Subject: DN 350 isolation valve for our coating line

Hello,

We build vacuum coaters and need an air-driven pendulum valve, one whose gate swings clear of the bore, to sit between the chamber and its turbo pump. We will take about 200 a year and can pay around 9,000 euros each.

Both sides bolt to flat JIS B 2290 350 A flanges: 350 mm clear bore, twelve M12 bolts on a 420 mm circle. The mating O-ring sits between diameters 380 and 396. The flanges may stand at most 140 mm apart, and the outline must fit 950 x 650 mm. Behind the valve the pump needs a free circle of 480 mm round the bore. Our hoist limits the valve to 65 kg. We mount it in any position.

Closed, it must hold 1.1 bar absolute on either side with vacuum on the other. Leakage must stay below 1e-8 mbar l/s. We level the pressures to within 5 mbar before opening. The vacuum side is baked at 100 °C and must carry no paint, zinc or ordinary grease.

Plant air is 5.5 to 7 bar through a G1/8 fitting, control is 24 V DC. If air or power fails, the valve must close and seal by itself. Each stroke may take 6 seconds. We run some 50 cycles a day and expect ten years from the mechanism. We need signals for open and closed, and "closed" must mean sealed, not just that the gate has arrived.

Our technicians must be able to take out the gate and renew the seals that touch it with the valve still bolted in the line.

We know you as a machine shop for vacuum parts. At this quantity we won't pay for casting or moulding tools, and your clean room has two fitters, so assembly should need no special skill.

Regards,
Purchasing, coating systems

**Design reasoning**

**What the gate has to hold**

A seal outside a 350 mm bore needs a radius of about 181 mm. At 1.1 bar the gate carries π × 181² × 0.11 = 11.3 kN, from either side. I size for 1.2 bar, or 12.4 kN, to keep something in hand. The valve must also close without air, so springs make the seal and air only releases it. I design the air side to work at 5 bar, below the 5.5 bar promised, because fittings lose some pressure.

**Clamping without loading the pivot**

The obvious layout presses the gate onto its seat through the shaft. The gate's centre is 306 mm from the pivot, so 11.3 kN gives 3.5 kN m of bending. At 300 MPa that asks for a shaft of about 50 mm, and an arm to match.

Instead the gate swings freely and a ring moves along the bore to clamp it. Pressure from the front pushes the gate onto the body, and pressure from behind pushes it against the sprung ring. The shaft then only carries and turns the gate, and 20 mm is enough: the gate's weight and 5 mbar, 80 N at 306 mm, bend it to 31 MPa. The ring seals to the gate and to the body at the same 181 mm radius, so bore pressure neither lifts nor presses the ring itself.

**Springs and air for the ring**

Thirty-two springs fit between the flange bolts and the ring's rods. Each has 3.2 mm wire and a rate of 21.4 N/mm, and is compressed 19.7 mm: 422 N each, 13.5 kN together. The pressure at 1.2 bar and the 0.2 kN lift spring under the gate ask for 12.6 kN. After 5 mm of lift the springs push back with 16.9 kN.

Eight separate air cylinders would need 70 mm bores at 5.5 bar, but between bore and rim there are only 65 mm. One annular piston between radii 185 and 217 has 39,500 mm² after the rods are taken off and gives 19.8 kN at 5 bar. It lies in a chamber in the body, with the front flange ring as its lid.

Eight 12 mm stainless rods join piston and ring. Bellows would seal them best, but eight of them work against the price. Each rod runs through two O-rings 7.7 mm apart. That is more than the lift, so no wetted length of rod passes both seals, and the gap between them is vented to the room.

**The gate and its way out**

The gate is 384 mm across and 16 mm thick, dished to 6.5 mm, and weighs about 2.9 kg. With its edge free to turn, the dish sees 1.24 × 0.12 × (174/6.5)² = 107 MPa, which 6061-T6 bears for 182,500 cycles: it yields at 240 MPa and stands 97 MPa for 500 million. Twenty PEEK pads keep the gate off the metal seat. With springs and 1.2 bar together they carry 25.9 kN on 2,200 mm², or 12 MPa.

A swing of 74.5° moves the gate's centre 370 mm and leaves 3 mm between its rim and the bore. First the ring lifts 5 mm, then a small spring lifts shaft and gate 1.5 mm off the seat. That spring gives at least 184 N. The gate's weight and 5 mbar across it ask for about 80 N.

**Turning it, and turning it back**

A crank would lose a fifth of its lever at both ends of the swing, and the closing spring is weakest at home. A rack on a 22.5 mm pitch radius keeps the lever constant. The closing spring gives 610 N at home, or 13.7 N m. The gate's weight asks at most 2.9 × 9.81 × 0.306 = 8.7 N m, in any position, which leaves 5 N m for friction and the poppet. A 58 mm cylinder gives 1,320 N at 5 bar. Against it stand 750 N of spring and 390 N of gate.

The actuator lies behind the body, along the side pocket. Its nearest point is about 265 mm from the bore axis, outside the pump's circle.

**Keeping the order when power fails**

The ring must never clamp a half-closed gate. Two solenoid valves and some control logic could set the order, but a power cut would release both at once. I use one solenoid valve and let the pistons switch the air.

On opening, air runs freely to the ring, and through a 0.4 mm jet to the cylinder. The cylinder bleeds through a 1 mm jet, six times the area, so it stays near 0.4 bar gauge even on 7 bar supply: 110 N against 610 N of spring. The swing should begin only when the annular piston closes the bleed nozzle, in its last 0.5 mm of lift. Where the gate's weight pulls toward open, it adds up to 390 N: 500 N in all. A 0.8 mm jet would leave 1 bar in the cylinder, and 260 + 390 = 650 N is too much for the spring. At 7 bar that mounting is to be tested.

On closing, a poppet traps the ring's air until the piston pushes it open in its last 0.5 mm. The gate is then 7 mm from home. Its rim reaches 11 mm beyond the seal's centre line, so the seal lands on the gate.

The closed signal runs through a position switch and a pressure switch in series, so it needs the gate home and the ring vented.

**Opening it in the line**

The side pocket, or bonnet, is a separate piece on two guide pins and four M10 screws. The gate's forked hub faces straight out when the gate is open, and slides off the shaft after one screw is slackened. The sealing ring hangs on the rod heads by keyholes and comes off with a 4° twist. A sprung catch holds the bonnet while its screws are out.

All this happens with the valve open, where only air holds the ring up: if it fails, 16.9 kN of springs can crush a hand in the slot. Locks set from outside, before the bonnet comes off, must hold the rack open and the annular piston lifted while parts pass through the slot; their size has to be worked out, and they cost sealed holes in the body. The ring is twisted with the piston sunk, which frees its O-ring: with the gate out and hands clear, the locks are drawn and the air vented and locked off, so that the rack runs home, the poppet empties the ring's chamber and the springs hold the piston on its floor.

**Cut from plate, ring and bar**

At 200 a year without casting tools, everything large is machined 6061. It can stay bare in vacuum, and it cuts faster than stainless, which serves price and weight. Body and bonnet are milled from plate, so inside corners are round and air drillings are straight and plugged. Flange ring, sealing ring and annular piston are turned, with grooves that a tool can reach. The gate is milled on a vacuum chuck, then its sealing face is turned and polished.

Shaft, rods and sleeve are stainless bar; shaft and rods are ground where they seal. Pinion and rack are hardened 42CrMo4. The springs are coiled, and the ring springs shot-peened. Bearings, PTFE-lined bushes, seals, switches and the solenoid and quick exhaust valves are bought.

**Order of assembly**

1. Pins and rod seals go into the body, then the annular piston with its rods, the springs and the flange ring.
2. The insulating plate is laid on the back of the body with its O-rings. Sleeve, shaft, lift spring and pinion go in through it from behind as one spindle.
3. The actuator is built on the bench. A press holds its spring until a dog screw cages it. Then it is bolted on, with switches, lid and position disc.
4. With the rods lifted by air and locked, the sealing ring goes in through the slot. It is twisted on with the rods sunk and the air locked off. For the gate the rods are lifted and the rack opened again, and both are locked; the bonnet follows.

**Check against the order**

The model below still lacks the locks and a switch on the annular piston; they must be in before I release it.

- Flanges: met; both faces are unbroken from 376 to 405 mm, where the O-ring sits. Bore: not shown. The open gate clears it by 3 mm as drawn, but tooth backlash takes up to 1.1 mm; the play of cross pin and fork must be taken off too, and the swing lengthened if nothing is left.
- Face to face: met, 126 of 140 mm. Outline: met, 825 x 580 of 950 x 650 mm. Pump circle: met, 529 mm free for 480.
- Mass: met, 57 of 65 kg.
- 1.1 bar either way: met with new springs, 13.5 kN against 11.5 kN; what they lose at 100 °C has to be worked out. At 1.2 bar from behind the springs have only 7% left.
- Plant air: met by force from 5 bar; seal friction, and the opening order at 7 bar, are to be tested.
- Closing without air or power, in any position: met by force; to be tested with cold seals.
- Leakage: to be tested, once the air that permeates the FKM O-rings is worked out against 1e-8 mbar l/s. Stroke time: estimated at 4 to 5 s, to be tested.
- Ten years: to be tested. The ring springs work between about 780 and 970 MPa, which is why they are peened; I expect little fatigue reserve. Their wire grade must be chosen for 182,500 cycles before release.
- Bake at 100 °C: body and bonnet are good for 120 °C. The actuator bears only 80 °C, too little to be bolted straight to the body, so 10 mm of PEEK parts the two. The steel sleeve has to cross that plate and does so in a neck with a 2 mm wall, but it still passes heat. This is not met yet: the first valve must show whether the actuator stays below 80 °C or needs cooling air as well.
- Clean vacuum side: met, with bare aluminium, stainless steel, FKM, PEEK and vacuum grease.
- Closed means sealed: missed in part. Gate position and ring pressure show neither a damaged O-ring nor a ring that sticks. A switch on the annular piston must show the latter; the buyer must say what is to prove the O-ring.
- Service in the line: missed until the locks are worked out. The gate and the seals that touch it come out through the slot, but without locks that is not safe. The rod seals lie under the flange ring, and for those the valve must come out.
- G1/8 inlet, 24 V control, open signal: met.
- No casting or moulding tools: met. Assembly without special skill: to be tested; the closing spring needs a press.
- Price: not costed; the parts must be priced against the 9,000 euros. Plate aluminium, O-rings in place of bellows and a single solenoid valve serve it.

One more weak spot: with the bore upright, I estimate that the gate's far edge hangs 1.1 mm low, out of 1.5 mm of lift. The first valve must show that it swings without rubbing; if it rubs, the lift must grow.

design.py (build123d, millimetres) builds the pieces and their assembly, and ends with product, the parts list, where each made piece names the folder of its shop programs. Its other words: bodies: what moves as one, the first standing still; joins: how the copies of a body hold; joints: a tree, each at 0 in the pose drawn; after: joints that move first; stops: copies that meet at the end of a range; couples: gears, screws, belts and cables; followers: pushed along until they touch; springs: their two ends; cables: drawn only; order: each copy with the way it comes from, and how far; show: about six seconds of the product at work; stands: false if it is held, hung or bolted down; mounted: what a wall, door or bench holds; along: threaded on before the wire is fixed; yearly: how many are made in a year; spec: the ratings, loads, sizes and flows of such a product; turn: leaves its place by turning; aside: pushed off its place meanwhile; harnesses: wires and cables with their ends, holds and runs, cut to length. Part 1 of 2:

FILE: design.py
"""Pneumatic pendulum vacuum valve, DN 350: air opens it, springs close it."""
from math import acos, atan2, cos, degrees, hypot, pi, radians, sin, sqrt, tan

from build123d import *


def polar(r, angle, centre=(0, 0)):
    return (centre[0] + r * cos(radians(angle)), centre[1] + r * sin(radians(angle)))


def ring_of(r, count, start=0):
    return [polar(r, start + i * 360 / count) for i in range(count)]


def spot_faced(mouth, way, d, depth, spot):
    """A slanted drilling that starts on a flat, square to the drill: its start above the face, way, hole and spot face."""
    return Vector(mouth) - way * spot / 2, way, (d, depth + spot / 2), (spot, spot + 0.2)


# Valve: z runs along the bore from the rear flange, the bonnet lies toward -x.
BORE_R, FACE_TO_FACE = 175, 126
BOLTS, BOLT_TAP, BOLT_SINK = ring_of(210, 12, 15), (12, 16), 15  # JIS B 2290 350 A flat flange, M12
BODY_T = 96
BODY_R, BACK_R, FOOT_R, LEAN = 240, 560, 100, 16
JOINT, TOP, BOTTOM, SEAM = -260, 280, -300, 0.8
EDGE_BREAK = 0.3  # cut on the edges that a hand meets; most are drawn sharp
FLANGE_R, FLANGE_T, FLANGE_SINK = 235, FACE_TO_FACE - BODY_T, (14.5, 9)
FLANGE_SCREWS, VENTS, VENT_D, SIDE_VENT = ring_of(225, 24, 7.5), ring_of(207, 4, 81), 4.5, 1
FRONT_EYES, REAR_EYES = [(-163, 216), (-163, -250)], [(-91, -248)]
PIVOT = (-183, -245)
PARK = (2 * PIVOT[0], 0)
ARM, ARM_ANGLE = hypot(*PIVOT), degrees(atan2(-PIVOT[1], -PIVOT[0]))
SWING, LIFT, FLOAT = 74.5, 5, 1.5  # swing, ring lift and gate float
SEAT, ROOF, WALL, SLOT_BOTTOM = 25, 59.5, 24, -270  # gate slot
BONNET_R, BONNET_FLANK, NOTCH_X, NOTCH_W, NOTCH_ENDS = 219, 30, -300, 14, (254, -265)
BONNET_SCREWS = [(y, z) for y in (269, -283) for z in (14, BODY_T - 14)]
GUIDE_PINS = [(JOINT, y, 40) for y in (273, -288)]  # they carry the unscrewed bonnet, which fits one way only
FLANGE_DOWELS = [polar(227, a) for a in (30, 195)]
GUIDE_PIN, FLANGE_DOWEL = (8, 22, 33), (6, 10, 6)  # diameter, length in the body and proud of it
GUIDE_HOLE, GUIDE_SINK, DOWEL_HOLE = (8.2, 35), 9.5, (6.1, 8)
HEATER_HOLES = [(-310, 222), (-310, -240), (-310, 2), (-567, 5)]
CAVITY_R, CAVITY_WALL, CAVITY_ROUND, OVERRUN = 201, 20, 17, 1.1
CORD, FACE_GROOVE, TRACK, TRACK_STRAIGHT = 5.3, (6.8, 4.1), (539, 72, 19), 480  # the bonnet's seal
TRACK_CENTRE = ((TOP - WALL + SLOT_BOTTOM) / 2, BODY_T / 2)

# Gate: it lies on pads, between which the pump empties the bonnet. Its forked hub opens straight into the slot
# when the valve is open, and slides off the shaft once the screw is slackened by two turns
GATE_R, GATE_T, DISH_R, DISH, DISH_ROUND = 192, 16, 174, 9.5, 3
PADS, PAD_D, PAD_SEAT, PAD_PROUD, PAD_VENT = ring_of(183, 20), 12, 5, 1, 2
GATE_Z, FORK_ANGLE, FORK_TRAVEL = SEAT + PAD_PROUD, 180 - ARM_ANGLE - SWING, 32
HUB_R, HUB_Z, HUB_STEP, WASHER_SEAT = 20, 4, 20 - ARM, (23.2, 2)
TONGUE, TONGUE_PLAY, HEAD_R, HEAD_T = (28, 14), 0.1, 19, 6
SCREW_ROOM = (40, 66, PIVOT[0] + 16)  # in the roof of the slot: width, height and end

# Sealing ring and its piston: 13.5 kN of springs hold the gate against 1.2 bar from behind, and 4.6 bar lifts them
RING_Z, RING_R, RING_T, RING_H, SPIGOT_R = GATE_Z + GATE_T, 213, 12, 25.3, 181
GATE_SEAL_R, SPIGOT_SEAL_Z, LID_SEAL_R = 181, 21.5, 180
PIN_R, PIN_COUNT, PIN_D, PIN_THREAD, PIN_PILOT, LIP, TWIST = 201, 8, 12, 8, 2.5, 3, 4
PIN_BORE, PIN_GLAND, PIN_SEALS = 12.4, (15.8, 3.2), (62.4, 70.1)  # the seals lie further apart than the lift
PIN_VENTS, PIN_VENT_D = {0: 0, 1: 45, 2: 90, 4: 67.5, 5: 292.5, 6: 270, 7: 315}, 2.5  # pin: way out; that of 4 passes 3
HEAD_SLOT, NECK_SLOT, HANDLE_ANGLE, DETENT, DETENT_Z = 10.6, 6.5, 160, 179.2, 6.8
DETENT_L, DETENT_HEAD = 6.5, (6, 3)
DETENT_SEAT = PIN_R + HEAD_SLOT / 2 + DETENT_L  # a flat on the rim, on which the ball plunger's head is tightened
GROOVE_VENTS, GROOVE_VENT, ENTRY_D = [*ring_of(GATE_SEAL_R + 3, 2, 20), polar(RING_R - 12, HANDLE_ANGLE)], (1.5, 8.2), 10.5
CHAMBER_IN, CHAMBER_OUT, CHAMBER_Z = 185, 217, 73
PISTON_Z, PISTON_T, PISTON_SEAL_Z, BAND_Z, BAND, BAND_GAP = 77, 14, 8.8, 1.4, (1.5, 4), 14
PINS = ring_of(PIN_R, PIN_COUNT)
SPRINGS = [polar(PIN_R, a + b) for a in range(0, 360, 30) for b in (-9, 0, 9) if (a + b) % 90]  # between bolts and pins
SPRING_POCKET, POCKET_IN_PISTON, POCKET_IN_FLANGE = 23, 11, 26.5
RING_SPRING = (22, 3.2, POCKET_IN_PISTON + LIFT + POCKET_IN_FLANGE, 62.2, 7.5)  # outside, wire, fitted and free length, coils

# Gear housing: z runs along the shaft away from the insulating plate, y along the cylinder.
DRIVE_ANGLE = 24
KEY = 180 + DRIVE_ANGLE - ARM_ANGLE  # the way the arm points
PLATE_H, BOX_H, LID_T, TOWER_R, BOX_X, BOX_Y, NOSE = 47, 67, 4, 29, (-6, 61), 5, 46
HOUSING_SCREWS, HOUSING_SINK = [(43, -10), (-34, -12.5), (-16.5, 39)], (12, 7)
HOUSING_HOLE = 7.5  # the actuator turns a degree each way on the sleeve, which centres the closed gate
DISC_R, TAB_R, TAB_W, TAB_T, DISC_SCREWS = 21, 26, 17, 2, 7
GLAND, LID_CORNER, LID_EDGE = (BOX_X[1], 30, 60.5), (58.5, 42), 1
WINDOW_D, TAB_FLOOR = 2 * DISC_R + 0.6, LID_T - TAB_T - 0.3
MODULE, TEETH, BACKLASH, GEAR_Z = 1.5, 30, 0.1, (28, 42)
PITCH_R, TOOTH_PITCH = MODULE * TEETH / 2, pi * MODULE
STROKE = PITCH_R * radians(SWING)
SHAFT_D, TAIL_D, SHAFT_END, QUILL_FLOOR, QUILL_END, CROSS_PIN = 20, 14, 58, 58.5, 66, 23.5
INSULATION, NECK_D = 10, 50  # thickness of the plate between body and housing, and the sleeve's thin neck inside it
SLEEVE_D, SLEEVE_L, CUP_D, SHAFT_SEALS = 40, 23 + INSULATION, 62, (-15.4 - INSULATION, -20 - INSULATION)
FRONT_BEARING, REAR_BEARING = (30, 55, 4, 17), (25, 37, 45, 52)  # bore, outside, from, to
FRONT_BUSH, REAR_BUSH = (SHAFT_D, 23, -12.5 - INSULATION, -2.5 - INSULATION), (TAIL_D, 16, 46, 56)  # PTFE-lined, the shaft floats in them
LIFT_SPRING, LIFT_POCKET, END_PLAY = (19.5, 2.3, 17.5, 30.5, 3.5), 20.5, 0.1
SWITCH_Z, SWITCH_ANGLES, SWITCH_HOLES = 55, (30, 68), [(24.5, -3.25), (24.5, 3.25)]
CAM_R, CAM_RAMP, SWITCH_TRAVEL = (17.5, 18.5), 6, 0.7
ROOM_R, ROOM = TOWER_R - 2.5, (10.5, 7.5, 56.5, 40)  # for switches and wires
LID_SCREWS, LUG_H = [(39, BOX_Y, 62.5), (49, BOX_Y, 62.5)], 8

# Cylinder: z runs along it from the shaft, y points at the valve.
AXIS_X, AXIS_H, TUBE_R = 29, 35, 31
BLOCK_Z, BLOCK_L, BLOCK_W, CAP_R, CAP_T = 197, 60, 64, 30, 10
BLOCK_END = BLOCK_Z + BLOCK_L
ROD_D, ROD_AT, FLATS = 8, 25.5, (57, 67)
RODS = [(ROD_AT, ROD_AT), (-ROD_AT, -ROD_AT)]  # the second is the bleed line
G18, G18_PITCH = 9.73, 0.907  # ISO 228 G1/8
MAIN_PORT, SENSE_PORT = (BLOCK_W / 2, -11, 230), (BLOCK_W / 2, 14, 234)
VALVE_X = 55
CYL_R, RECESS, RECESS_R, TUBE_SEAT, SPIGOT, PLUNGER_L, BOSS = 29, 3, (20.5, 29.5), (62.1, 1.2), 8, 24, 6
PLUNGER_Z = BLOCK_Z - SPIGOT - PLUNGER_L
RACK_D, RACK_Z, RACK_GAPS, BUSH_D, BUSH_L = 16, (-4, PLUNGER_Z - BOSS), range(-1, 9), 20, 28
# A dog screw runs in a groove of the rack. It keeps the teeth toward the pinion, and cages the spring 1.5 past home
DOG_AT, DOG, DOG_TIP, DOG_L, DOG_GROOVE, LET_DOWN = 11.5, (4, 3), AXIS_H + 5.8, 12, (4.2, 2.5), 1.5
ROD_Z, ROD_SEAL, ROD_PORT, ROD_SINK = (36.5, 222), 200.5, 206.5, (8, 8)
SEAL_LEAD_IN = (20, 1.5)  # angle and length to ISO 3601-2, for the O-rings of rods and cap
CLOSING_SPRING = (52, 5, PLUNGER_Z - NOSE + RECESS, 252, 13)

# Opening: air runs freely past the poppet to the ring, and through the throttle to the cylinder. The cylinder bleeds through
# a jet of six times the throttle's area, and gains no pressure until the ring's piston shuts the nozzle in its last 0.5 of lift.
# Should the ring sink while the valve is open, the nozzle empties the cylinder, and the gate swings home first.
# Closing: the poppet keeps the ring lifted until the gate is within 7 of home, where it overlaps its seal
POPPET_SEAT, POPPET_LIFT, STEM_D, CAP_THREAD, CAP_PITCH, CAP_L = 235, 0.5, 5, 36, 1.5, 12
POPPET_SPRING, POPPET_SEAL, CROWN_ROOM, WELL_FLOOR, SUPPLY_FLOOR = (8, 0.6, 12, 16.5, 6), (8, 13, 1.5), (44, 1.5), 215, 226
SUPPLY_START, SUPPLY_ANGLE, SUPPLY_L, SUPPLY_SPOT = (27.5, *MAIN_PORT[1:]), 160, 29, (5, 8)
THROTTLE, THROTTLE_TAP = (*polar(16, SUPPLY_ANGLE, SUPPLY_START), WELL_FLOOR), (6, 12)
WELLS = [(THROTTLE[:2], 12), ((0, 0), 8)]  # for throttle and stem
SLANT, SLANT_SPOT = 38, 5  # angle and spot face of the drillings to the two rods
SLANTS = [spot_faced((*polar(r, a), z), Vector(*polar(sin(radians(SLANT)), a), up * cos(radians(SLANT))), d, depth, SLANT_SPOT)
          for r, a, z, up, d, depth in ((11, 45, POPPET_SEAT, -1, 3.5, 38), (18, 225, BLOCK_Z - SPIGOT + CROWN_ROOM[1], 1, 3, 26))]
AIR_PORT, BLEED_PORT = (AXIS_X + ROD_AT, -13), (AXIS_X - ROD_AT, 35)
NOZZLE, BLEED_RISER = [Vector(polar(r, 274)) for r in (207, 228)]
BLEED_D, BLEED_Z, BLEED_JET, NOZZLE_D, NOZZLE_PAD, NOZZLE_SEAT = 3, 5, 1, 2, (8, 3), (10, 2.5)

# Bonnet catch: x runs from the joint, z from the front face.
CATCH_Y, CATCH_W, CATCH_H, CHEEKS, CATCH_FLOOR, LEVER_W = -251, 29, 10.5, (7, 25), 2.5, 8.8
KEEPER_X, KEEPER, HOOK, CATCH_SLOT, CHEEK_EDGE = -23, [(25, 1), (22, 6.5)], (-28, -17), 9, 1
UNDERCUT, BARB = (27, 3.5), (2, -3.5)  # the barb passes under the lip of the keeper as the bonnet slides out
CATCH_PIN, CATCH_SCREWS, CATCH_SPRING_X, CATCH_SPRING = (12, 7), (5, 14), 21.5, (5, 0.6, 8, 9.2, 4)
CATCH_SEAT, CATCH_SPRING_Z, HEEL, LEAD_IN, CATCH_BORE = 5.5, 1.2, (3, 15.5), 6, 3.98
LEVER_Z = (-5.8, CATCH_FLOOR, 3.4, 6.1, CATCH_H + 4)  # hook, rest, eye, tail, and the top that a finger presses

# Tapped holes (thread, depth, pitch if fine) and O-ring recesses (diameter, depth)
FLANGE_TAP, BONNET_TAP, HOUSING_TAP, CATCH_TAP, HEATER_TAP, PLUG_TAP = (8, 26), (10, 18), (6, 13), (3, 8), (4, 8), (6, 10)
GATE_TAP, DISC_TAP, SWITCH_TAP, HANDLE_TAP, RACK_TAP = (8, 13), (5, 6.5), (2, 5.5), (6, 11), (10, 19)
ROD_TAP, ROD_SCREW_TAP, PORT_TAP, EYE_TAP, BLEED_TAP = (ROD_D, 11, 1), (4, 9), (G18, 8, G18_PITCH), (8, 16), (4, 9)
SLEEVE_GLAND, PORT_GLAND, AIR_D = (47, 2), (9, 1.15), 4

DRIVE = Pos(*PIVOT) * Rot(Z=DRIVE_ANGLE) * Rot(Y=180)
CYLINDER = Pos(AXIS_X, 0, AXIS_H) * Rot(X=-90)
SUPPLY = (SUPPLY_START, Vector(polar(1, SUPPLY_ANGLE)), (AIR_D, SUPPLY_L), SUPPLY_SPOT)  # through the main port
AIR_RISER = (DRIVE * Pos(*AIR_PORT)).position
AIR_Z, AIR_END = CHAMBER_Z + 1.5, Vector(polar(208, 207))  # the drilling into the ring chamber
AIR_WAY = (AIR_END - AIR_RISER).normalized()
AIR_MOUTH = AIR_RISER + AIR_WAY * ((BOTTOM - 1 - AIR_RISER.Y) / AIR_WAY.Y) + Vector(0, 0, AIR_Z)
AIR_DEPTH = (AIR_END - AIR_MOUTH).dot(AIR_WAY)
JET = (DRIVE * Pos(*BLEED_PORT)).position
BLEED_WAY = (BLEED_RISER - JET).normalized()  # from the joint along the rear wall
BLEED_MOUTH = JET + BLEED_WAY * ((JOINT - 1 - JET.X) / BLEED_WAY.X) + Vector(0, 0, BLEED_Z)
BLEED_DEPTH = (BLEED_RISER - BLEED_MOUTH).dot(BLEED_WAY) + 3
SWITCH_SCREWS = [tuple((Rot(Z=a) * Pos(*p)).position)[:2] for a in SWITCH_ANGLES for p in SWITCH_HOLES]

COARSE = {2: 0.4, 3: 0.5, 4: 0.7, 5: 0.8, 6: 1, 8: 1.25, 10: 1.5, 12: 1.75}
X, Y, Z = Vector(1, 0, 0), Vector(0, 1, 0), Vector(0, 0, 1)
STANDING, CUT = (Align.CENTER, Align.CENTER, Align.MIN), Mode.SUBTRACT


def level(z, points):
    return [(*p, z) for p in points]


def facing(point, way):
    return Plane(point, z_dir=way).location


def drill(points, way, *steps, sink=0):
    """Holes in the part being built; each step is a diameter and its depth, sink a countersink."""
    with Locations(*[facing(p, way) for p in points]):
        for d, depth in steps:
            Cylinder(d / 2, depth, align=STANDING, mode=CUT)
        if sink:
            Cone(sink / 2, 0.5, sink / 2 - 0.5, align=STANDING, mode=CUT)


def lead_in(points, way, d, angle, length):
    with Locations(*[facing(p, way) for p in points]):
        Cone(d / 2 + length * tan(radians(angle)), d / 2, length, align=STANDING, mode=CUT)


def tap_drill(m, depth, pitch=None):
    pitch = pitch or COARSE[m]
    return round(m - pitch, 1), depth + min(3 * pitch, 3.5)


def tap(points, way, m, depth, pitch=None, sink=0):
    drill(points, way, (m, depth), tap_drill(m, depth, pitch), sink=sink)


def turned(profile, grooves=()):
    """A profile of (r, z) revolved about z; each groove is two radii, its middle and its width."""
    with BuildPart() as part:
        with BuildSketch(Plane.XZ):
            Polygon(*profile, align=None)
            for r0, r1, z, width in grooves:
                with Locations(((r0 + r1) / 2, z)):
                    Rectangle(abs(r1 - r0), width, mode=CUT)
        revolve(axis=Axis.Z)
    return part.part


def rounded(*corners):
    """A polygon whose corners are (x, y) or (x, y, radius)."""
    with BuildSketch() as sketch:
        Polygon(*[c[:2] for c in corners], align=None)
        for x, y, r in (c for c in corners if len(c) == 3):
            fillet(sketch.vertices().sort_by_distance((x, y, 0))[0], r)
    return sketch.sketch


def slab(sketch, z0, z1, mode=Mode.ADD):
    extrude(Pos(Z=z0) * sketch, z1 - z0, dir=Z, mode=mode)


def block(low, high, mode=Mode.ADD):
    with Locations(low):
        return Box(*(Vector(high) - Vector(low)), align=Align.MIN, mode=mode)


def dowel_seat(d, inside, _):
    return d - 0.02, inside + 1


def hexagon(flats):
    with BuildSketch() as sketch:
        RegularPolygon(flats / 2, 6, major_radius=False)
    return sketch.sketch


def break_seam(part):
    edges = part.faces().filter_by(Plane.YZ).filter_by_position(Axis.X, JOINT - 0.1, JOINT + 0.1).edges().group_by(Axis.Z)
    chamfer(edges[0] + edges[-1], SEAM)


def body_outline(inset=0, bottom=BOTTOM):
    r, lean = BODY_R - inset, radians(LEAN)
    centre = (-sqrt((BACK_R - BODY_R) ** 2 - (BACK_R - TOP) ** 2), TOP - BACK_R)
    shoulder, foot = polar(r, degrees(atan2(-centre[1], -centre[0]))), polar(r, LEAN - 90)
    heel = ((r + bottom * cos(lean)) / sin(lean), bottom)
    with BuildSketch() as sketch:
        with BuildLine():
            Polyline(foot, heel, (JOINT - inset, bottom), (JOINT - inset, TOP - inset), (centre[0], TOP - inset))
            RadiusArc((centre[0], TOP - inset), shoulder, BACK_R - inset)
            ThreePointArc(shoulder, (r, 0), foot)
        make_face()
        fillet(sketch.vertices().sort_by_distance((*heel, 0))[0], FOOT_R)
    return sketch.sketch


BODY_BORE = [(188, 0), (188, 1.5), (185, 1.5), (BORE_R, 5), (BORE_R, ROOF - 1), (SPIGOT_R + 1.4, ROOF - 1),
             (SPIGOT_R, ROOF + 1.7), (SPIGOT_R, CHAMBER_Z), (BORE_R, CHAMBER_Z), (BORE_R, BODY_T)]
CHAMBER = [(CHAMBER_IN - 1, BODY_T), (CHAMBER_IN, BODY_T - 3), (CHAMBER_IN, CHAMBER_Z), (CHAMBER_OUT, CHAMBER_Z),
           (CHAMBER_OUT, BODY_T - 3), (CHAMBER_OUT + 1, BODY_T)]
LID_GROOVE = [(LID_SEAL_R + r, BODY_T - z) for r, z in ((-2.3, 0), (-2.3, 2.7), (2.3, 2.7), (2.3, 0))]


def screw_room():
    width, top, _ = SCREW_ROOM
    with BuildSketch(Plane.YZ.offset(JOINT)) as sketch:
        with Locations((PIVOT[1], top)):
            RectangleRounded(width, 24, 8.5, align=(Align.CENTER, Align.MAX))
    return sketch.sketch


def pin_vents():
    """Mouth, way and depth of the drillings that open the gap between the two seals of each pin to the room."""
    outline, z = body_outline(), sum(PIN_SEALS) / 2
    for pin, angle in PIN_VENTS.items():
        depth = round((outline & Edge.make_line(PINS[pin], polar(400, angle, PINS[pin]))).edges()[0].length) + 2
        yield (*polar(depth, angle, PINS[pin]), z), Vector(polar(-1, angle)), depth


def make_body():
    vents = list(pin_vents())
    with BuildPart() as body:
        slab(body_outline(), 0, BODY_T)
        break_seam(body)
        slab(body_outline(WALL, SLOT_BOTTOM), SEAT, ROOF, CUT)
        for profile in ([(0, 0), *BODY_BORE, (0, BODY_T)], CHAMBER, LID_GROOVE):
            add(turned(profile), mode=CUT)
        extrude(screw_room(), SCREW_ROOM[2] - JOINT, dir=X, mode=CUT)
        drill(level(CHAMBER_Z, PINS), -Z, (PIN_BORE, 16))
        drill([(*p, z - PIN_GLAND[1] / 2) for z in PIN_SEALS for p in PINS], Z, PIN_GLAND)
        for mouth, inward, depth in vents:
            drill([mouth], inward, (PIN_VENT_D, depth))
        drill(GUIDE_PINS, X, dowel_seat(*GUIDE_PIN))
        drill(level(BODY_T, FLANGE_DOWELS), -Z, dowel_seat(*FLANGE_DOWEL))
        tap(level(0, BOLTS), Z, *BOLT_TAP, sink=BOLT_SINK)
        tap(level(BODY_T, FLANGE_SCREWS), -Z, *FLANGE_TAP)
        tap(level(BODY_T, FRONT_EYES), -Z, *EYE_TAP)
        tap(level(0, REAR_EYES), Z, *EYE_TAP)
        tap([(JOINT, *p) for p in BONNET_SCREWS], X, *BONNET_TAP)
        tap([(DRIVE * Pos(*p)).position for p in HOUSING_SCREWS], Z, *HOUSING_TAP)
        tap([(JOINT + x, CATCH_Y, BODY_T) for x in CATCH_SCREWS], -Z, *CATCH_TAP)
        drill([PIVOT], Z, (SLEEVE_D, SEAT), SLEEVE_GLAND)
        drill([AIR_RISER], Z, (AIR_D, AIR_Z + 2), PORT_GLAND)
        drill([AIR_MOUTH], AIR_WAY, (AIR_D, AIR_DEPTH))
        tap([AIR_MOUTH], AIR_WAY, *PLUG_TAP)
        drill([JET], Z, (BLEED_JET, BLEED_Z), PORT_GLAND)
        drill([BLEED_MOUTH], BLEED_WAY, (BLEED_D, BLEED_DEPTH))
        tap([BLEED_MOUTH], BLEED_WAY, *BLEED_TAP)
        drill([BLEED_RISER + Z * BODY_T], -Z, (AIR_D, BODY_T - BLEED_Z + 1), PORT_GLAND)
    return body.part


def bonnet_outline():
    apex = PARK[0] - BONNET_R / sin(radians(BONNET_FLANK))
    flank = lambda y, r: (apex + abs(y) / tan(radians(BONNET_FLANK)), y, r)
    with BuildSketch() as sketch:
        add(rounded((JOINT, TOP), (-296, TOP, 10), (-329, 268, 15), (-338, 260, 10), flank(260, 10), flank(0, BONNET_R),
                    flank(BOTTOM, 20), (JOINT, BOTTOM)))
        for end, out in zip(NOTCH_ENDS, (25, -25)):
            with Locations((NOTCH_X - NOTCH_W / 2, end + out)):
                SlotOverall(50, NOTCH_W, rotation=90, mode=CUT)
    return sketch.sketch


def cavity_outline():  # the path of the gate and its parking place
    last = ARM_ANGLE + SWING + OVERRUN
    with BuildSketch() as sketch:
        with BuildLine():
            path = CenterArc(PIVOT, ARM + CAVITY_R, 94, last - 94)
            end = TangentArc(path @ 1, polar(CAVITY_R, 250, polar(ARM, last, PIVOT)), tangent=path % 1)
            Polyline(end @ 1, end @ 1 + (end % 1) * 230, path @ 0)
        make_face()
    return sketch.sketch


def bonnet_seal_track(grow=0):
    with BuildSketch(Plane.YZ.offset(JOINT)) as sketch:
        with Locations(TRACK_CENTRE):
            RectangleRounded(TRACK[0] + 2 * grow, TRACK[1] + 2 * grow, TRACK[2] + grow)
    return sketch.sketch


def dovetail():
    """The section of a groove that keeps a 5.3 cord and squeezes it by 22%; y runs into the metal."""
    half = [(4.4, -1), (4.4, 0), (1.75, 0, 0.4), (4.4, 3.1), (4.4, FACE_GROOVE[1])]
    return rounded(*half, *[(-x, *rest) for x, *rest in half[::-1]])


def track_ends():
    """The bonnet's groove is plain round its two ends, where the cutter enters, and a dovetail along the straights."""
    band = bonnet_seal_track(FACE_GROOVE[0] - CORD / 2) - bonnet_seal_track(-CORD / 2)
    ends = band - Pos(JOINT, *TRACK_CENTRE) * Box(2, TRACK_STRAIGHT - 10, BODY_T)
    return [end.fillet_2d(3.1, [v for v in end.vertices() if abs(v.Y - TRACK_CENTRE[0]) < TRACK_STRAIGHT / 2]) for end in ends.faces()]


def track_straights():
    y, z = TRACK_CENTRE
    return [Plane((JOINT, y - TRACK_STRAIGHT / 2, z + side * TRACK[1] / 2), -Z, Y) * dovetail() for side in (-1, 1)]


def make_bonnet():
    with BuildPart() as cavity:
        slab(cavity_outline(), CAVITY_WALL, BODY_T - CAVITY_WALL)
        fillet(cavity.edges().filter_by(Plane.XY).filter_by(lambda e: e.center().X < JOINT), CAVITY_ROUND)
    ends, straights = track_ends(), track_straights()
    with BuildPart() as bonnet:
        slab(bonnet_outline(), 0, BODY_T)
        break_seam(bonnet)
        add(cavity.part, mode=CUT)
        extrude(ends, FACE_GROOVE[1], dir=-X, mode=CUT)
        for section in straights:
            extrude(section, TRACK_STRAIGHT, dir=Y, mode=CUT)
        drill(GUIDE_PINS, -X, GUIDE_HOLE, sink=GUIDE_SINK)
        drill([(NOTCH_X, *p) for p in BONNET_SCREWS], X, (11, JOINT - NOTCH_X))
        drill([(NOTCH_X, *p) for p in BONNET_SCREWS], -X, (17, 60))
        chamfer(bonnet.edges(Select.NEW).filter_by(lambda e: e.center().X < NOTCH_X - NOTCH_W - 1), EDGE_BREAK)  # run-outs in the flanks
        tap(level(BODY_T, HEATER_HOLES), -Z, *HEATER_TAP)
        tap(level(0, HEATER_HOLES), Z, *HEATER_TAP)
        drill([(JOINT + KEEPER_X, CATCH_Y, BODY_T)], -Z, *KEEPER)
        drill([(JOINT + KEEPER_X, CATCH_Y, BODY_T - KEEPER[1][1])], Z, UNDERCUT)
    return bonnet.part


FLANGE_INSIDE = [(BORE_R, 0), (BORE_R, FLANGE_T - 3), (BORE_R + 1, FLANGE_T - 2), (182, FLANGE_T - 2), (182, FLANGE_T)]
FLANGE_OUTSIDE = [(FLANGE_R, 0), (FLANGE_R, FLANGE_T - SEAM), (FLANGE_R - SEAM, FLANGE_T)]


def side_vent():  # lets the spring room breathe when a flange covers the four vents
    return rounded(*[(x, y, 3.5) for x, y in ((210, -4), (242, -4), (242, 4), (210, 4))])


def nozzle_drillings():  # two that meet in a vee, from the body's riser to the nozzle over the piston
    apex = (NOZZLE + BLEED_RISER) / 2 + Z * (NOZZLE - BLEED_RISER).length / 2
    return [spot_faced(p, (apex - p).normalized(), d, round((apex - p).length) + 1, d + 1) for p, d in ((BLEED_RISER, BLEED_D), (NOZZLE, NOZZLE_D))]


def make_flange_ring():
    with BuildPart() as ring:
        add(turned(FLANGE_OUTSIDE + FLANGE_INSIDE[::-1]))
        tap(level(FLANGE_T, BOLTS), -Z, *BOLT_TAP, sink=BOLT_SINK)
        drill(level(FLANGE_T, FLANGE_SCREWS), -Z, (9, FLANGE_T), FLANGE_SINK)
        drill(level(0, SPRINGS), Z, (SPRING_POCKET, POCKET_IN_FLANGE))
        drill(level(FLANGE_T, VENTS), -Z, (VENT_D, FLANGE_T))
        slab(side_vent(), 0, SIDE_VENT, CUT)
        drill(FLANGE_DOWELS, Z, DOWEL_HOLE)
        for start, inward, *steps in nozzle_drillings():
            drill([start], inward, *steps)
    return ring.part


def gate_outline():
    with BuildSketch() as sketch:
        Circle(GATE_R)
        apex = -ARM - HUB_R / sin(radians(15))
        add(rounded((apex, 0, HUB_R), polar(260, -15, (apex, 0)), polar(260, 15, (apex, 0))))  # arm
        fillet(sketch.vertices().filter_by_position(Axis.X, -GATE_R, -GATE_R / 2), 30)
    return sketch.sketch


def fork():
    length, width = TONGUE
    with BuildSketch() as sketch:
        with Locations(polar(-length / 2, FORK_ANGLE, (-ARM, 0))):
            SlotOverall(2 * length, width, rotation=FORK_ANGLE)
    return sketch.sketch


def make_gate():
    with BuildPart() as gate:
        slab(gate_outline(), 0, GATE_T)
        drill([(0, 0)], Z, (2 * DISH_R, DISH))
        fillet(gate.edges().filter_by(GeomType.CIRCLE).filter_by_position(Axis.Z, DISH - 1, DISH + 1), DISH_ROUND)
        block((-ARM - 30, -40, 0), (HUB_STEP, 40, HUB_Z), CUT)
        slab(fork(), 0, GATE_T, CUT)
        drill([(-ARM, 0, GATE_T)], -Z, WASHER_SEAT)
        drill(PADS, Z, (PAD_D, PAD_SEAT))
    return gate.part


PAD_PROFILE = [(PAD_D / 2 + 0.04, -PAD_PROUD), (PAD_D / 2 + 0.04, PAD_SEAT - 0.6), (PAD_D / 2 - 0.3, PAD_SEAT)]


def make_gate_pad():  # its bore vents the seat
    return turned([*PAD_PROFILE, (PAD_VENT / 2, PAD_SEAT), (PAD_VENT / 2, -PAD_PROUD)])


RING_OUTSIDE = [(RING_R, 0), (RING_R, RING_T), (SPIGOT_R - 0.2, RING_T), (SPIGOT_R - 0.2, RING_H - 0.4), (SPIGOT_R - 0.6, RING_H)]
RING_INSIDE = [(BORE_R + 1, 0), (BORE_R, 1), (BORE_R, RING_H - 1), (BORE_R + 1, RING_H)]
RING_GROOVES = [(SPIGOT_R, SPIGOT_R - 2.75, SPIGOT_SEAL_Z, 4.6)]


def keyhole(width):
    with BuildSketch() as sketch:
        SlotArc(Edge.make_circle(PIN_R, start_angle=-TWIST, end_angle=0), width)
    return sketch.sketch


def make_sealing_ring():
    with BuildPart() as ring:
        add(turned(RING_OUTSIDE + RING_INSIDE[::-1], RING_GROOVES))
        revolve(Plane.XZ * Pos(GATE_SEAL_R, 0) * dovetail(), Axis.Z, mode=CUT)
        drill(level(RING_T, GROOVE_VENTS), -Z, GROOVE_VENT)
        for turn in PolarLocations(0, PIN_COUNT):
            slab(turn * keyhole(HEAD_SLOT), 0, RING_T - LIP, CUT)
            slab(turn * keyhole(NECK_SLOT), 0, RING_T, CUT)
        drill(ring_of(PIN_R, PIN_COUNT, -TWIST), Z, (ENTRY_D, RING_T))
        tap([(*polar(RING_R, HANDLE_ANGLE), RING_T / 2)], polar(-1, HANDLE_ANGLE), *HANDLE_TAP)
        drill([(*polar(RING_R, DETENT), DETENT_Z)], polar(-1, DETENT), (4, 9))
        split(bisect_by=Plane((*polar(DETENT_SEAT, DETENT), 0), z_dir=polar(-1, DETENT)))
    return ring.part


PISTON_OUTSIDE = [(CHAMBER_OUT - 0.6, 0), (CHAMBER_OUT - 0.25, 0.7), (CHAMBER_OUT - 0.25, PISTON_T)]
PISTON_INSIDE = [(CHAMBER_IN + 0.6, 0), (CHAMBER_IN + 0.25, 0.7), (CHAMBER_IN + 0.25, PISTON_T)]
PISTON_GROOVES = [(CHAMBER_OUT, CHAMBER_OUT - 3, PISTON_SEAL_Z, 4.4), (CHAMBER_IN, CHAMBER_IN + 3, PISTON_SEAL_Z, 4.4),
                  (CHAMBER_IN, CHAMBER_IN + BAND[0], BAND_Z + BAND[1] / 2, BAND[1] + 0.2)]


def make_annular_piston():
    with BuildPart() as piston:
        add(turned(PISTON_OUTSIDE + PISTON_INSIDE[::-1], PISTON_GROOVES))
        drill(level(PISTON_T, SPRINGS), -Z, (SPRING_POCKET, POCKET_IN_PISTON))
        drill([NOZZLE + Z * PISTON_T], -Z, NOZZLE_SEAT)
        drill(PINS, Z, (PIN_THREAD, PISTON_T), (PIN_D, PIN_PILOT))  # a bored seat places each pin; M8 with a sealant that locks it
    return piston.part


PIN_L = PISTON_Z + PIN_PILOT - RING_Z - RING_T
PIN_LAND, PIN_END, PIN_SLOT = PIN_D / 2 - 0.01, PIN_L + 11, 1.5
PIN_PROFILE = [(4.7, -6), (5, -5.7), (5, 0), (5.45, 0), (PIN_LAND, 1.4), (PIN_LAND, PIN_L), (PIN_THREAD / 2, PIN_L),
               (PIN_THREAD / 2, PIN_END - 0.8), (3.2, PIN_END)]
PIN_GROOVES = [(5, 3, -1.65, 3.3), (PIN_THREAD / 2, 3.2, PIN_L + 1, 2)]


def solid(profile):
    return [(0, profile[0][1]), *profile, (0, profile[-1][1])]


def make_ring_pin():
    with BuildPart() as pin:
        add(turned(solid(PIN_PROFILE), PIN_GROOVES))
        block((-5, -PIN_SLOT / 2, PIN_END - PIN_SLOT), (5, PIN_SLOT / 2, PIN_END), CUT)
    return pin.part


HANDLE_PROFILE, HANDLE_GROOVES = [(4.5, -24), (5.5, -23), (5.5, 0), (3, 0), (3, 8.8), (2.3, 9.5)], [(3, 2.35, 1, 2)]
TOMMY, TOMMY_D = (-5.5, 0, -18), 3


def make_ring_handle():
    with BuildPart() as handle:
        add(turned(solid(HANDLE_PROFILE), HANDLE_GROOVES))
        drill([TOMMY], X, (TOMMY_D, 12))
    return handle.part


SLEEVE_OUTSIDE = [(SLEEVE_D / 2 - 0.6, -SLEEVE_L), (SLEEVE_D / 2 - 0.02, 1.5 - SLEEVE_L), (SLEEVE_D / 2 - 0.02, -INSULATION),
                  (NECK_D / 2, -INSULATION), (NECK_D / 2, 0.2),
                  (CUP_D / 2 - 0.02, 0.2), (CUP_D / 2 - 0.02, FRONT_BEARING[3] - 0.5), (CUP_D / 2 - 0.5, FRONT_BEARING[3])]
SLEEVE_INSIDE = [(10.1, -SLEEVE_L), (10.1, FRONT_BUSH[2]), (FRONT_BUSH[1] / 2, FRONT_BUSH[2]), (FRONT_BUSH[1] / 2, 2 - INSULATION),
                 (12, 3 - INSULATION), (NECK_D / 2 - 2, 3 - INSULATION), (NECK_D / 2 - 2, 3), (24, 3),
                 (24, FRONT_BEARING[2]), (FRONT_BEARING[1] / 2, FRONT_BEARING[2]), (FRONT_BEARING[1] / 2, FRONT_BEARING[3])]
SLEEVE_GROOVES = [(10.1, 11.93, z, 3.3) for z in SHAFT_SEALS]


def make_feedthrough_sleeve():
    return turned(SLEEVE_OUTSIDE + SLEEVE_INSIDE[::-1], SLEEVE_GROOVES)


HEAD_Z, WASHER_Z = -GATE_Z - HUB_Z - INSULATION, RING_Z - WASHER_SEAT[1]
SHAFT_TIP, LIFT_SEAT, QUILL_NOSE, COLLAR_R = 0.5 - WASHER_Z - INSULATION, REAR_BUSH[2] - LIFT_SPRING[2], FRONT_BEARING[2], 18
SHAFT_R, TAIL_R, WAIST_R = SHAFT_D / 2 - 0.015, TAIL_D / 2 - 0.015, 9.4  # the waist takes the pin's hole past the O-rings
SHAFT_PROFILE = [(HEAD_R, HEAD_Z), (HEAD_R, HEAD_Z + HEAD_T), (SHAFT_R, HEAD_Z + HEAD_T), (SHAFT_R, 1), (WAIST_R, 3), (WAIST_R, LIFT_SEAT),
                 (TAIL_R, LIFT_SEAT), (TAIL_R, SHAFT_END - 0.5), (6.7, SHAFT_END)]


def tongue():
    with BuildSketch() as sketch:
        SlotOverall(*[size - TONGUE_PLAY for size in TONGUE], rotation=-FORK_ANGLE)
    return sketch.sketch


def make_shaft():
    with BuildPart() as shaft:
        add(turned(solid(SHAFT_PROFILE)))
        slab(tongue(), SHAFT_TIP, HEAD_Z)
        tap([(0, 0, SHAFT_TIP)], Z, *GATE_TAP)
        drill([(-SHAFT_D / 2, 0, CROSS_PIN)], X, (5.98, SHAFT_D))
    return shaft.part


PINION_PROFILE = [(14.6, QUILL_NOSE), (15.005, QUILL_NOSE + 0.7), (15.005, FRONT_BEARING[3]), (COLLAR_R, FRONT_BEARING[3]),
                  (COLLAR_R, GEAR_Z[0]), (PITCH_R + MODULE, GEAR_Z[0]), (PITCH_R + MODULE, GEAR_Z[1]), (14, GEAR_Z[1]),
                  (14, REAR_BEARING[2]), (12.505, REAR_BEARING[2]), (12.505, REAR_BEARING[3]), (12, REAR_BEARING[3] + 1.5),
                  (12, QUILL_END - 0.5), (11.5, QUILL_END)]


def drive_slot():
    with BuildSketch(Plane.YZ) as sketch:
        with Locations((0, CROSS_PIN - (FLOAT - 0.5) / 2)):
            SlotOverall(6.5 + FLOAT, 6.06, rotation=90)
    return sketch.sketch


def tooth_gap():
    base = PITCH_R * cos(radians(20))
    roll = lambda r: degrees(tan(acos(base / r)) - acos(base / r))
    half = lambda r: 90 / TEETH + degrees(BACKLASH / 2 / PITCH_R) + roll(r) - roll(PITCH_R)
    flank = [polar(r, half(r)) for r in (base + 0.1, base + 0.6, PITCH_R, PITCH_R + 0.8, PITCH_R + MODULE + 0.2)]
    root = polar(PITCH_R - 1.25 * MODULE, half(base) - 0.4)
    with BuildSketch() as sketch:
        with BuildLine():
            Polyline((root[0], 0), root, flank[0])
            Spline(*flank)
            Line(flank[-1], (flank[-1][0], 0))
            mirror(about=Plane.XZ)
        make_face()
    return sketch.sketch


def make_pinion():
    with BuildPart() as pinion:
        add(turned(solid(PINION_PROFILE)))
        with BuildSketch(Plane.XY.offset(GEAR_Z[0])):
            with PolarLocations(0, TEETH, 180 / TEETH):
                add(tooth_gap())
        extrude(amount=GEAR_Z[1] - GEAR_Z[0], mode=CUT)
        drill([(0, 0, QUILL_NOSE)], Z, (LIFT_POCKET, REAR_BUSH[2] - QUILL_NOSE), (REAR_BUSH[1], QUILL_FLOOR - QUILL_NOSE))
        extrude(Rot(Z=KEY) * drive_slot(), COLLAR_R + 1, both=True, mode=CUT)
        tap(level(QUILL_END, ring_of(DISC_SCREWS, 2, KEY)), -Z, *DISC_TAP)
    return pinion.part


RACK_PROFILE = [(7.6, RACK_Z[0]), (RACK_D / 2 - 0.03, RACK_Z[0] + 0.4), (RACK_D / 2 - 0.03, RACK_Z[1]), (5, RACK_Z[1]),
                (5, RACK_Z[1] + 15), (4, RACK_Z[1] + 16)]
RACK_GROOVES = [(5, 4, RACK_Z[1] + 1.5, 3)]
PITCH_LINE = PITCH_R - AXIS_X


def dog_groove():
    with BuildSketch(Plane.XZ.offset(RACK_D / 2)) as sketch:
        with Locations((0, DOG_AT + (STROKE + 1 - LET_DOWN) / 2)):
            SlotCenterToCenter(STROKE + 1 + LET_DOWN, DOG_GROOVE[0], rotation=90)
    return sketch.sketch


def make_rack():
    corner = lambda depth, side: (PITCH_LINE + depth, side * (TOOTH_PITCH / 4 - depth * tan(radians(20))))
    with BuildPart() as rack:
        add(turned(solid(RACK_PROFILE), RACK_GROOVES))
        with BuildSketch(Plane.XZ):
            with Locations(*[(0, i * TOOTH_PITCH) for i in RACK_GAPS]):
                Polygon(corner(-MODULE, 1), corner(-MODULE, -1), corner(1.25 * MODULE, -1), corner(1.25 * MODULE, 1), align=None)
        extrude(amount=RACK_D, both=True, mode=CUT)
        extrude(dog_groove(), DOG_GROOVE[1], dir=Y, mode=CUT)
    return rack.part


BUSH_OUTSIDE = [(9.7, -BUSH_L), (BUSH_D / 2 + 0.02, 1 - BUSH_L), (BUSH_D / 2 + 0.02, 0), (12, 0), (12, 2)]
BUSH_INSIDE = [(RACK_D / 2 + 0.015, z) for z in (-BUSH_L, 2)]  # closes by 0.03 when it is pressed in


def make_rack_bush():
    return turned(BUSH_OUTSIDE + BUSH_INSIDE[::-1])


def plate_outline():
    return rounded((BOX_X[1], NOSE), (-22, NOSE, 5), (-41, -4, 15), (-41, -35, 3), (24, -39, 15), (BOX_X[1], -27, 22))


def make_insulating_plate():  # it keeps the body's heat from the actuator, and passes the air of both ports
    with BuildPart() as plate:
        slab(plate_outline(), -INSULATION, 0)
        drill([(0, 0)], -Z, (NECK_D + 0.2, INSULATION))
        drill(HOUSING_SCREWS, -Z, (HOUSING_HOLE, INSULATION))
        drill([AIR_PORT, BLEED_PORT], -Z, (AIR_D, INSULATION), PORT_GLAND)
    return plate.part


def tower_outline(side=BOX_X[1], nose=NOSE):
    with BuildSketch() as sketch:
        Circle(TOWER_R)
        add(rounded((BOX_X[0], BOX_Y), (side, BOX_Y, 2), (side, nose), (BOX_X[0], nose, 2)))
        inner = sketch.vertices().filter_by(lambda v: abs(hypot(v.X, v.Y) - TOWER_R) < 0.01 and v.Y > 1)
        fillet(inner, 4.5)
    return sketch.sketch


def switch_room():
    with BuildSketch() as sketch:
        Circle(ROOM_R)
        x0, y0, x1, y1 = ROOM
        Polygon((0, y0), (x1, y0), (x1, y1), (x0, y1), (x0, 29.5), (4, 29.5), (0, 26), align=None)
        fillet(sketch.vertices().filter_by(lambda v: v.X > 3 and v.Y > 1), 3.5)
    return sketch.sketch


GEAR_ROOM = [(CUP_D, FRONT_BEARING[3]), (50, REAR_BEARING[2]), (REAR_BEARING[1], REAR_BEARING[3] + END_PLAY), (33, SWITCH_Z + 1)]
RACK_ROOM = (RACK_D + 0.5, NOSE - RACK_Z[0] + STROKE)  # its floor stops the rack
AIR_GALLERY, BLEED_GALLERY = (5.5, NOSE - AIR_PORT[1] + 2), (4.5, AXIS_H + ROD_AT)


def make_gear_housing():
    with BuildPart() as housing:
        slab(plate_outline(), 0, PLATE_H)
        slab(tower_outline(), PLATE_H, BOX_H)
        slab(switch_room(), SWITCH_Z, BOX_H, CUT)
        drill([(0, 0)], Z, *GEAR_ROOM)
        drill([(AXIS_X, NOSE, AXIS_H)], -Y, (BUSH_D, BUSH_L + 2), RACK_ROOM)
        for d, depth in ((2 * RECESS_R[1], RECESS), TUBE_SEAT):
            with BuildSketch(Plane(CYLINDER).offset(NOSE)):
                Circle(d / 2)
                Circle(RECESS_R[0], mode=CUT)
            extrude(amount=-depth, mode=CUT)
        drill([(AXIS_X, DOG_AT, SWITCH_Z)], -Z, (6, SWITCH_Z - AXIS_H))  # M6
        rods = [(CYLINDER * Pos(*p, NOSE)).position for p in RODS]
        tap(rods, -Y, *ROD_TAP)
        drill(rods[:1], -Y, AIR_GALLERY)
        drill([AIR_PORT], Z, (AIR_D, rods[0].Z))
        drill([BLEED_PORT], Z, BLEED_GALLERY)
        drill(level(PLATE_H, HOUSING_SCREWS), -Z, (HOUSING_HOLE, PLATE_H), HOUSING_SINK)
        tap(level(SWITCH_Z, SWITCH_SCREWS), -Z, *SWITCH_TAP)
        drill(LID_SCREWS, Y, (3.4, 4))
        drill([GLAND], -X, (8, 5))  # M8 x 1
    return housing.part


def tab_way():
    """The recess in which the tab of the position disc swings."""
    with BuildSketch() as sketch:
        Polygon((0, 0), *[polar(40, a) for a in (KEY - SWING - 27, KEY - SWING / 2, KEY + 27)], align=None)
        Circle(TAB_R + 0.5, mode=Mode.INTERSECT)
        fillet(sketch.vertices(), 2.2)
    return sketch.sketch


def lug():
    return rounded((35, 7.5, 1), (53, 7.5, 1), (53, 13.5, 1), (35, 13.5, 1))


def make_lid():
    with BuildPart() as lid:
        slab(tower_outline(*LID_CORNER), 0, LID_T)
        chamfer(lid.edges().group_by(Axis.Z)[-1], LID_EDGE)
        slab(lug(), -LUG_H, 0)
        drill([(0, 0)], Z, (WINDOW_D, LID_T))
        slab(tab_way(), TAB_FLOOR, LID_T, CUT)
        drill([(x, y, z - BOX_H) for x, y, z in LID_SCREWS], Y, (3, 10))  # M3
    return lid.part


DISC_Z = SWITCH_Z + 1
DISC_T, CAM_T, DISC_SEAT = BOX_H + LID_T - DISC_Z, 7, (24.1, QUILL_END - DISC_Z)


def cam_outline():  # low between the two places that press the closed and the open switch
    start, end = SWITCH_ANGLES[0] - KEY, SWITCH_ANGLES[1] + SWING - KEY
    low, high = CAM_R
    with BuildSketch() as sketch:
        with BuildLine():
            dwell = CenterArc((0, 0), low, start + CAM_RAMP, end - start - 2 * CAM_RAMP)
            lobe = CenterArc((0, 0), high, end, 360 + start - end)
            Line(dwell @ 1, lobe @ 0)
            Line(lobe @ 1, dwell @ 0)
        make_face()
    return sketch.sketch


def pointer_outline():
    with BuildSketch() as sketch:
        Rectangle(2 * TAB_R, TAB_W, align=(Align.MIN, Align.CENTER))
        Circle(TAB_R, mode=Mode.INTERSECT)
        Circle(DISC_R)
        fillet(sketch.vertices().filter_by_position(Axis.X, 0, DISC_R), 3.2)
    return sketch.sketch


def make_position_disc():
    with BuildPart() as disc:
        slab(cam_outline(), 0, CAM_T)
        with Locations((0, 0, CAM_T)):
            Cylinder(DISC_R, DISC_T - CAM_T, align=STANDING)
        slab(pointer_outline(), DISC_T - TAB_T, DISC_T)
        drill([(0, 0)], Z, DISC_SEAT)
        drill(level(DISC_T, ring_of(DISC_SCREWS, 2)), -Z, (5.5, DISC_T), sink=11.2)
    return disc.part


TUBE_Z = NOSE - TUBE_SEAT[1]
TUBE_OUTSIDE = [(TUBE_R, TUBE_Z), (TUBE_R, BLOCK_Z)]
TUBE_INSIDE = [(CYL_R + 0.6, TUBE_Z), (CYL_R + 0.6, NOSE + 7), (CYL_R, NOSE + 9.5), (CYL_R, BLOCK_Z - 2), (CYL_R + 0.6, BLOCK_Z)]
BREATHER, BREATHER_D = (0, TUBE_R, NOSE + 4), 3  # in the wide mouth, which the O-ring passes freely


def make_cylinder():
    with BuildPart() as tube:
        add(turned(TUBE_OUTSIDE + TUBE_INSIDE[::-1]))
        drill([BREATHER], -Y, (BREATHER_D, 5))
    return tube.part


PLUNGER_PROFILE = [(19.5, -BOSS), (20.5, 1 - BOSS), (20.5, 0), (CYL_R - 0.2, 0), (CYL_R - 0.2, PLUNGER_L - 0.5), (CYL_R - 0.7, PLUNGER_L)]
PLUNGER_GROOVES = [(CYL_R, CYL_R - 1.5, 6, 6.2), (CYL_R, CYL_R - 3, 17.5, 4.7)]

SPANNER_HOLES, SPANNER_HOLE = ring_of(20, 2), (4, 4)  # in piston and end cap


def make_piston():
    with BuildPart() as piston:
        add(turned(solid(PLUNGER_PROFILE), PLUNGER_GROOVES))
        tap([(0, 0, -BOSS)], Z, *RACK_TAP)  # with thread lock
        drill(level(PLUNGER_L, SPANNER_HOLES), -Z, SPANNER_HOLE)
    return piston.part


ROD_PROFILE = [(3.3, ROD_Z[0]), (4, ROD_Z[0] + 0.7), (4, BLOCK_Z - 2), (3.96, BLOCK_Z - 1), (3.96, ROD_Z[1] - 1), (3.5, ROD_Z[1])]
ROD_GROOVES = [(4, 3.3, NOSE - 0.75, 1.5), (4, 3.2, ROD_PORT, 6), (4, 3.2, ROD_SEAL, 1.5)]
ROD_BORE, ROD_PORT_D, ROD_FLATS = 3, 2.5, 7


def make_tie_rod():
    with BuildPart() as rod:  # M8 x 1 at one end, screwed home to its shank; M4 in the other; both with thread sealant
        add(turned(solid(ROD_PROFILE), ROD_GROOVES))
        drill([(0, 0, ROD_Z[0])], Z, (ROD_BORE, ROD_Z[1] - ROD_Z[0]))
        tap([(0, 0, ROD_Z[1])], -Z, *ROD_SCREW_TAP)
        drill([(-ROD_D / 2, 0, ROD_PORT)], X, (ROD_PORT_D, ROD_D))
        for y in (ROD_FLATS / 2, -ROD_FLATS / 2 - 1):
            block((-4, y, FLATS[0]), (4, y + 1, FLATS[1]), CUT)
    return rod.part


BLOCK_GROOVE = (CYL_R, CYL_R - 2, BLOCK_Z - 4.5, 3.3)
VALVE_ROOM = [(38, 3.5), (CAP_THREAD, CAP_L + 4), (CAP_THREAD - CAP_PITCH, BLOCK_END - POPPET_SEAT), (8, BLOCK_END - SUPPLY_FLOOR),
              (STEM_D, BLOCK_L)]  # of the sequence valve
SPIGOT_D, SENSE_DEPTH = 2 * CYL_R - 0.1, 28


def block_outline():
    with BuildSketch() as sketch:
        RectangleRounded(BLOCK_W, BLOCK_W, 3)
    return sketch.sketch


def make_end_block():
    with BuildPart() as end:
        slab(block_outline(), BLOCK_Z, BLOCK_END)
        add(turned(solid([(SPIGOT_D / 2, BLOCK_Z - SPIGOT), (SPIGOT_D / 2, BLOCK_Z)]), [BLOCK_GROOVE]))
        drill([(0, 0, BLOCK_END)], -Z, *VALVE_ROOM)
        drill(level(BLOCK_Z, RODS), Z, (ROD_D, ROD_Z[1] + 1 - BLOCK_Z))
        lead_in(level(BLOCK_Z, RODS), Z, ROD_D, *SEAL_LEAD_IN)
        lead_in([(0, 0, BLOCK_END)], -Z, VALVE_ROOM[0][0], *SEAL_LEAD_IN)
        drill(level(BLOCK_END, RODS), -Z, (4.5, BLOCK_L), ROD_SINK)
        drill([(0, 0, POPPET_SEAT)], -Z, (POPPET_SEAL[1] + 0.2, POPPET_SEAL[2]))
        for start, inward, *steps in (*SLANTS, SUPPLY):
            drill([start], inward, *steps)
        tap([MAIN_PORT, SENSE_PORT], -X, *PORT_TAP)
        drill([SENSE_PORT], -X, (AIR_D, SENSE_DEPTH))
        drill([(0, 0, BLOCK_Z - SPIGOT)], Z, CROWN_ROOM)
        for at, d in WELLS:
            drill([(*at, WELL_FLOOR)], -Z, (d, BLOCK_L))
        tap([THROTTLE], Z, *THROTTLE_TAP)
    return end.part


CAP_PROFILE = [(CAP_THREAD / 2 - 1, -CAP_L), (CAP_THREAD / 2, 1 - CAP_L), (CAP_THREAD / 2, 0), (CAP_R, 0), (CAP_R, CAP_T - 1), (CAP_R - 1, CAP_T)]
CAP_GROOVES, CAP_POCKET = [(CAP_THREAD / 2, 17, -1.75, 3.5)], (8.5, 7)


def make_end_cap():
    with BuildPart() as cap:
        add(turned(solid(CAP_PROFILE), CAP_GROOVES))
        drill([(0, 0, -CAP_L)], Z, CAP_POCKET)
        drill(level(CAP_T, SPANNER_HOLES), -Z, SPANNER_HOLE)
    return cap.part


POPPET_HEAD = (POPPET_SEAT + POPPET_LIFT, BLOCK_END - CAP_L + CAP_POCKET[1] - POPPET_SPRING[2])
STEM_R, STEM_SEAL_Z = STEM_D / 2 - 0.03, (WELL_FLOOR + SUPPLY_FLOOR) / 2
POPPET_PROFILE = [(2, BLOCK_Z - SPIGOT), (STEM_R, BLOCK_Z - SPIGOT + 0.5), (STEM_R, POPPET_HEAD[0]), (5, POPPET_HEAD[0]),
                  (5, POPPET_HEAD[1]), (3.1, POPPET_HEAD[1]), (3.1, POPPET_HEAD[1] + 3)]
POPPET_GROOVES = [(STEM_R, 1.67, STEM_SEAL_Z, 1.5)]


def make_poppet():
    return turned(solid(POPPET_PROFILE), POPPET_GROOVES)


def catch_outline():
    half = [(SEAM, 14), (CHEEKS[0], 6.5, 1.6), (CHEEKS[0], CATCH_W / 2), (CHEEKS[1], CATCH_W / 2)]
    return rounded(*[(x, -y, *r) for x, y, *r in half], *half[::-1])


def make_catch_block():
    with BuildPart() as base:
        slab(catch_outline(), 0, CATCH_H)
        block((0, -CATCH_W, CATCH_FLOOR), (CHEEKS[0], CATCH_W, CATCH_H), CUT)
        chamfer(base.edges().group_by(Axis.Z)[-1].filter_by(Axis.X), CHEEK_EDGE)
        block((0, -CATCH_SLOT / 2, CATCH_FLOOR), (CHEEKS[1], CATCH_SLOT / 2, CATCH_H), CUT)
        drill([(x, 0, CATCH_FLOOR) for x in CATCH_SCREWS], -Z, (3.4, CATCH_FLOOR), sink=6.72)
        drill([(CATCH_SPRING_X, 0, CATCH_FLOOR)], -Z, (CATCH_SEAT, CATCH_FLOOR - CATCH_SPRING_Z))
        drill([(CATCH_PIN[0], -CATCH_W / 2, CATCH_PIN[1])], Y, (CATCH_BORE, CATCH_W))
    return base.part
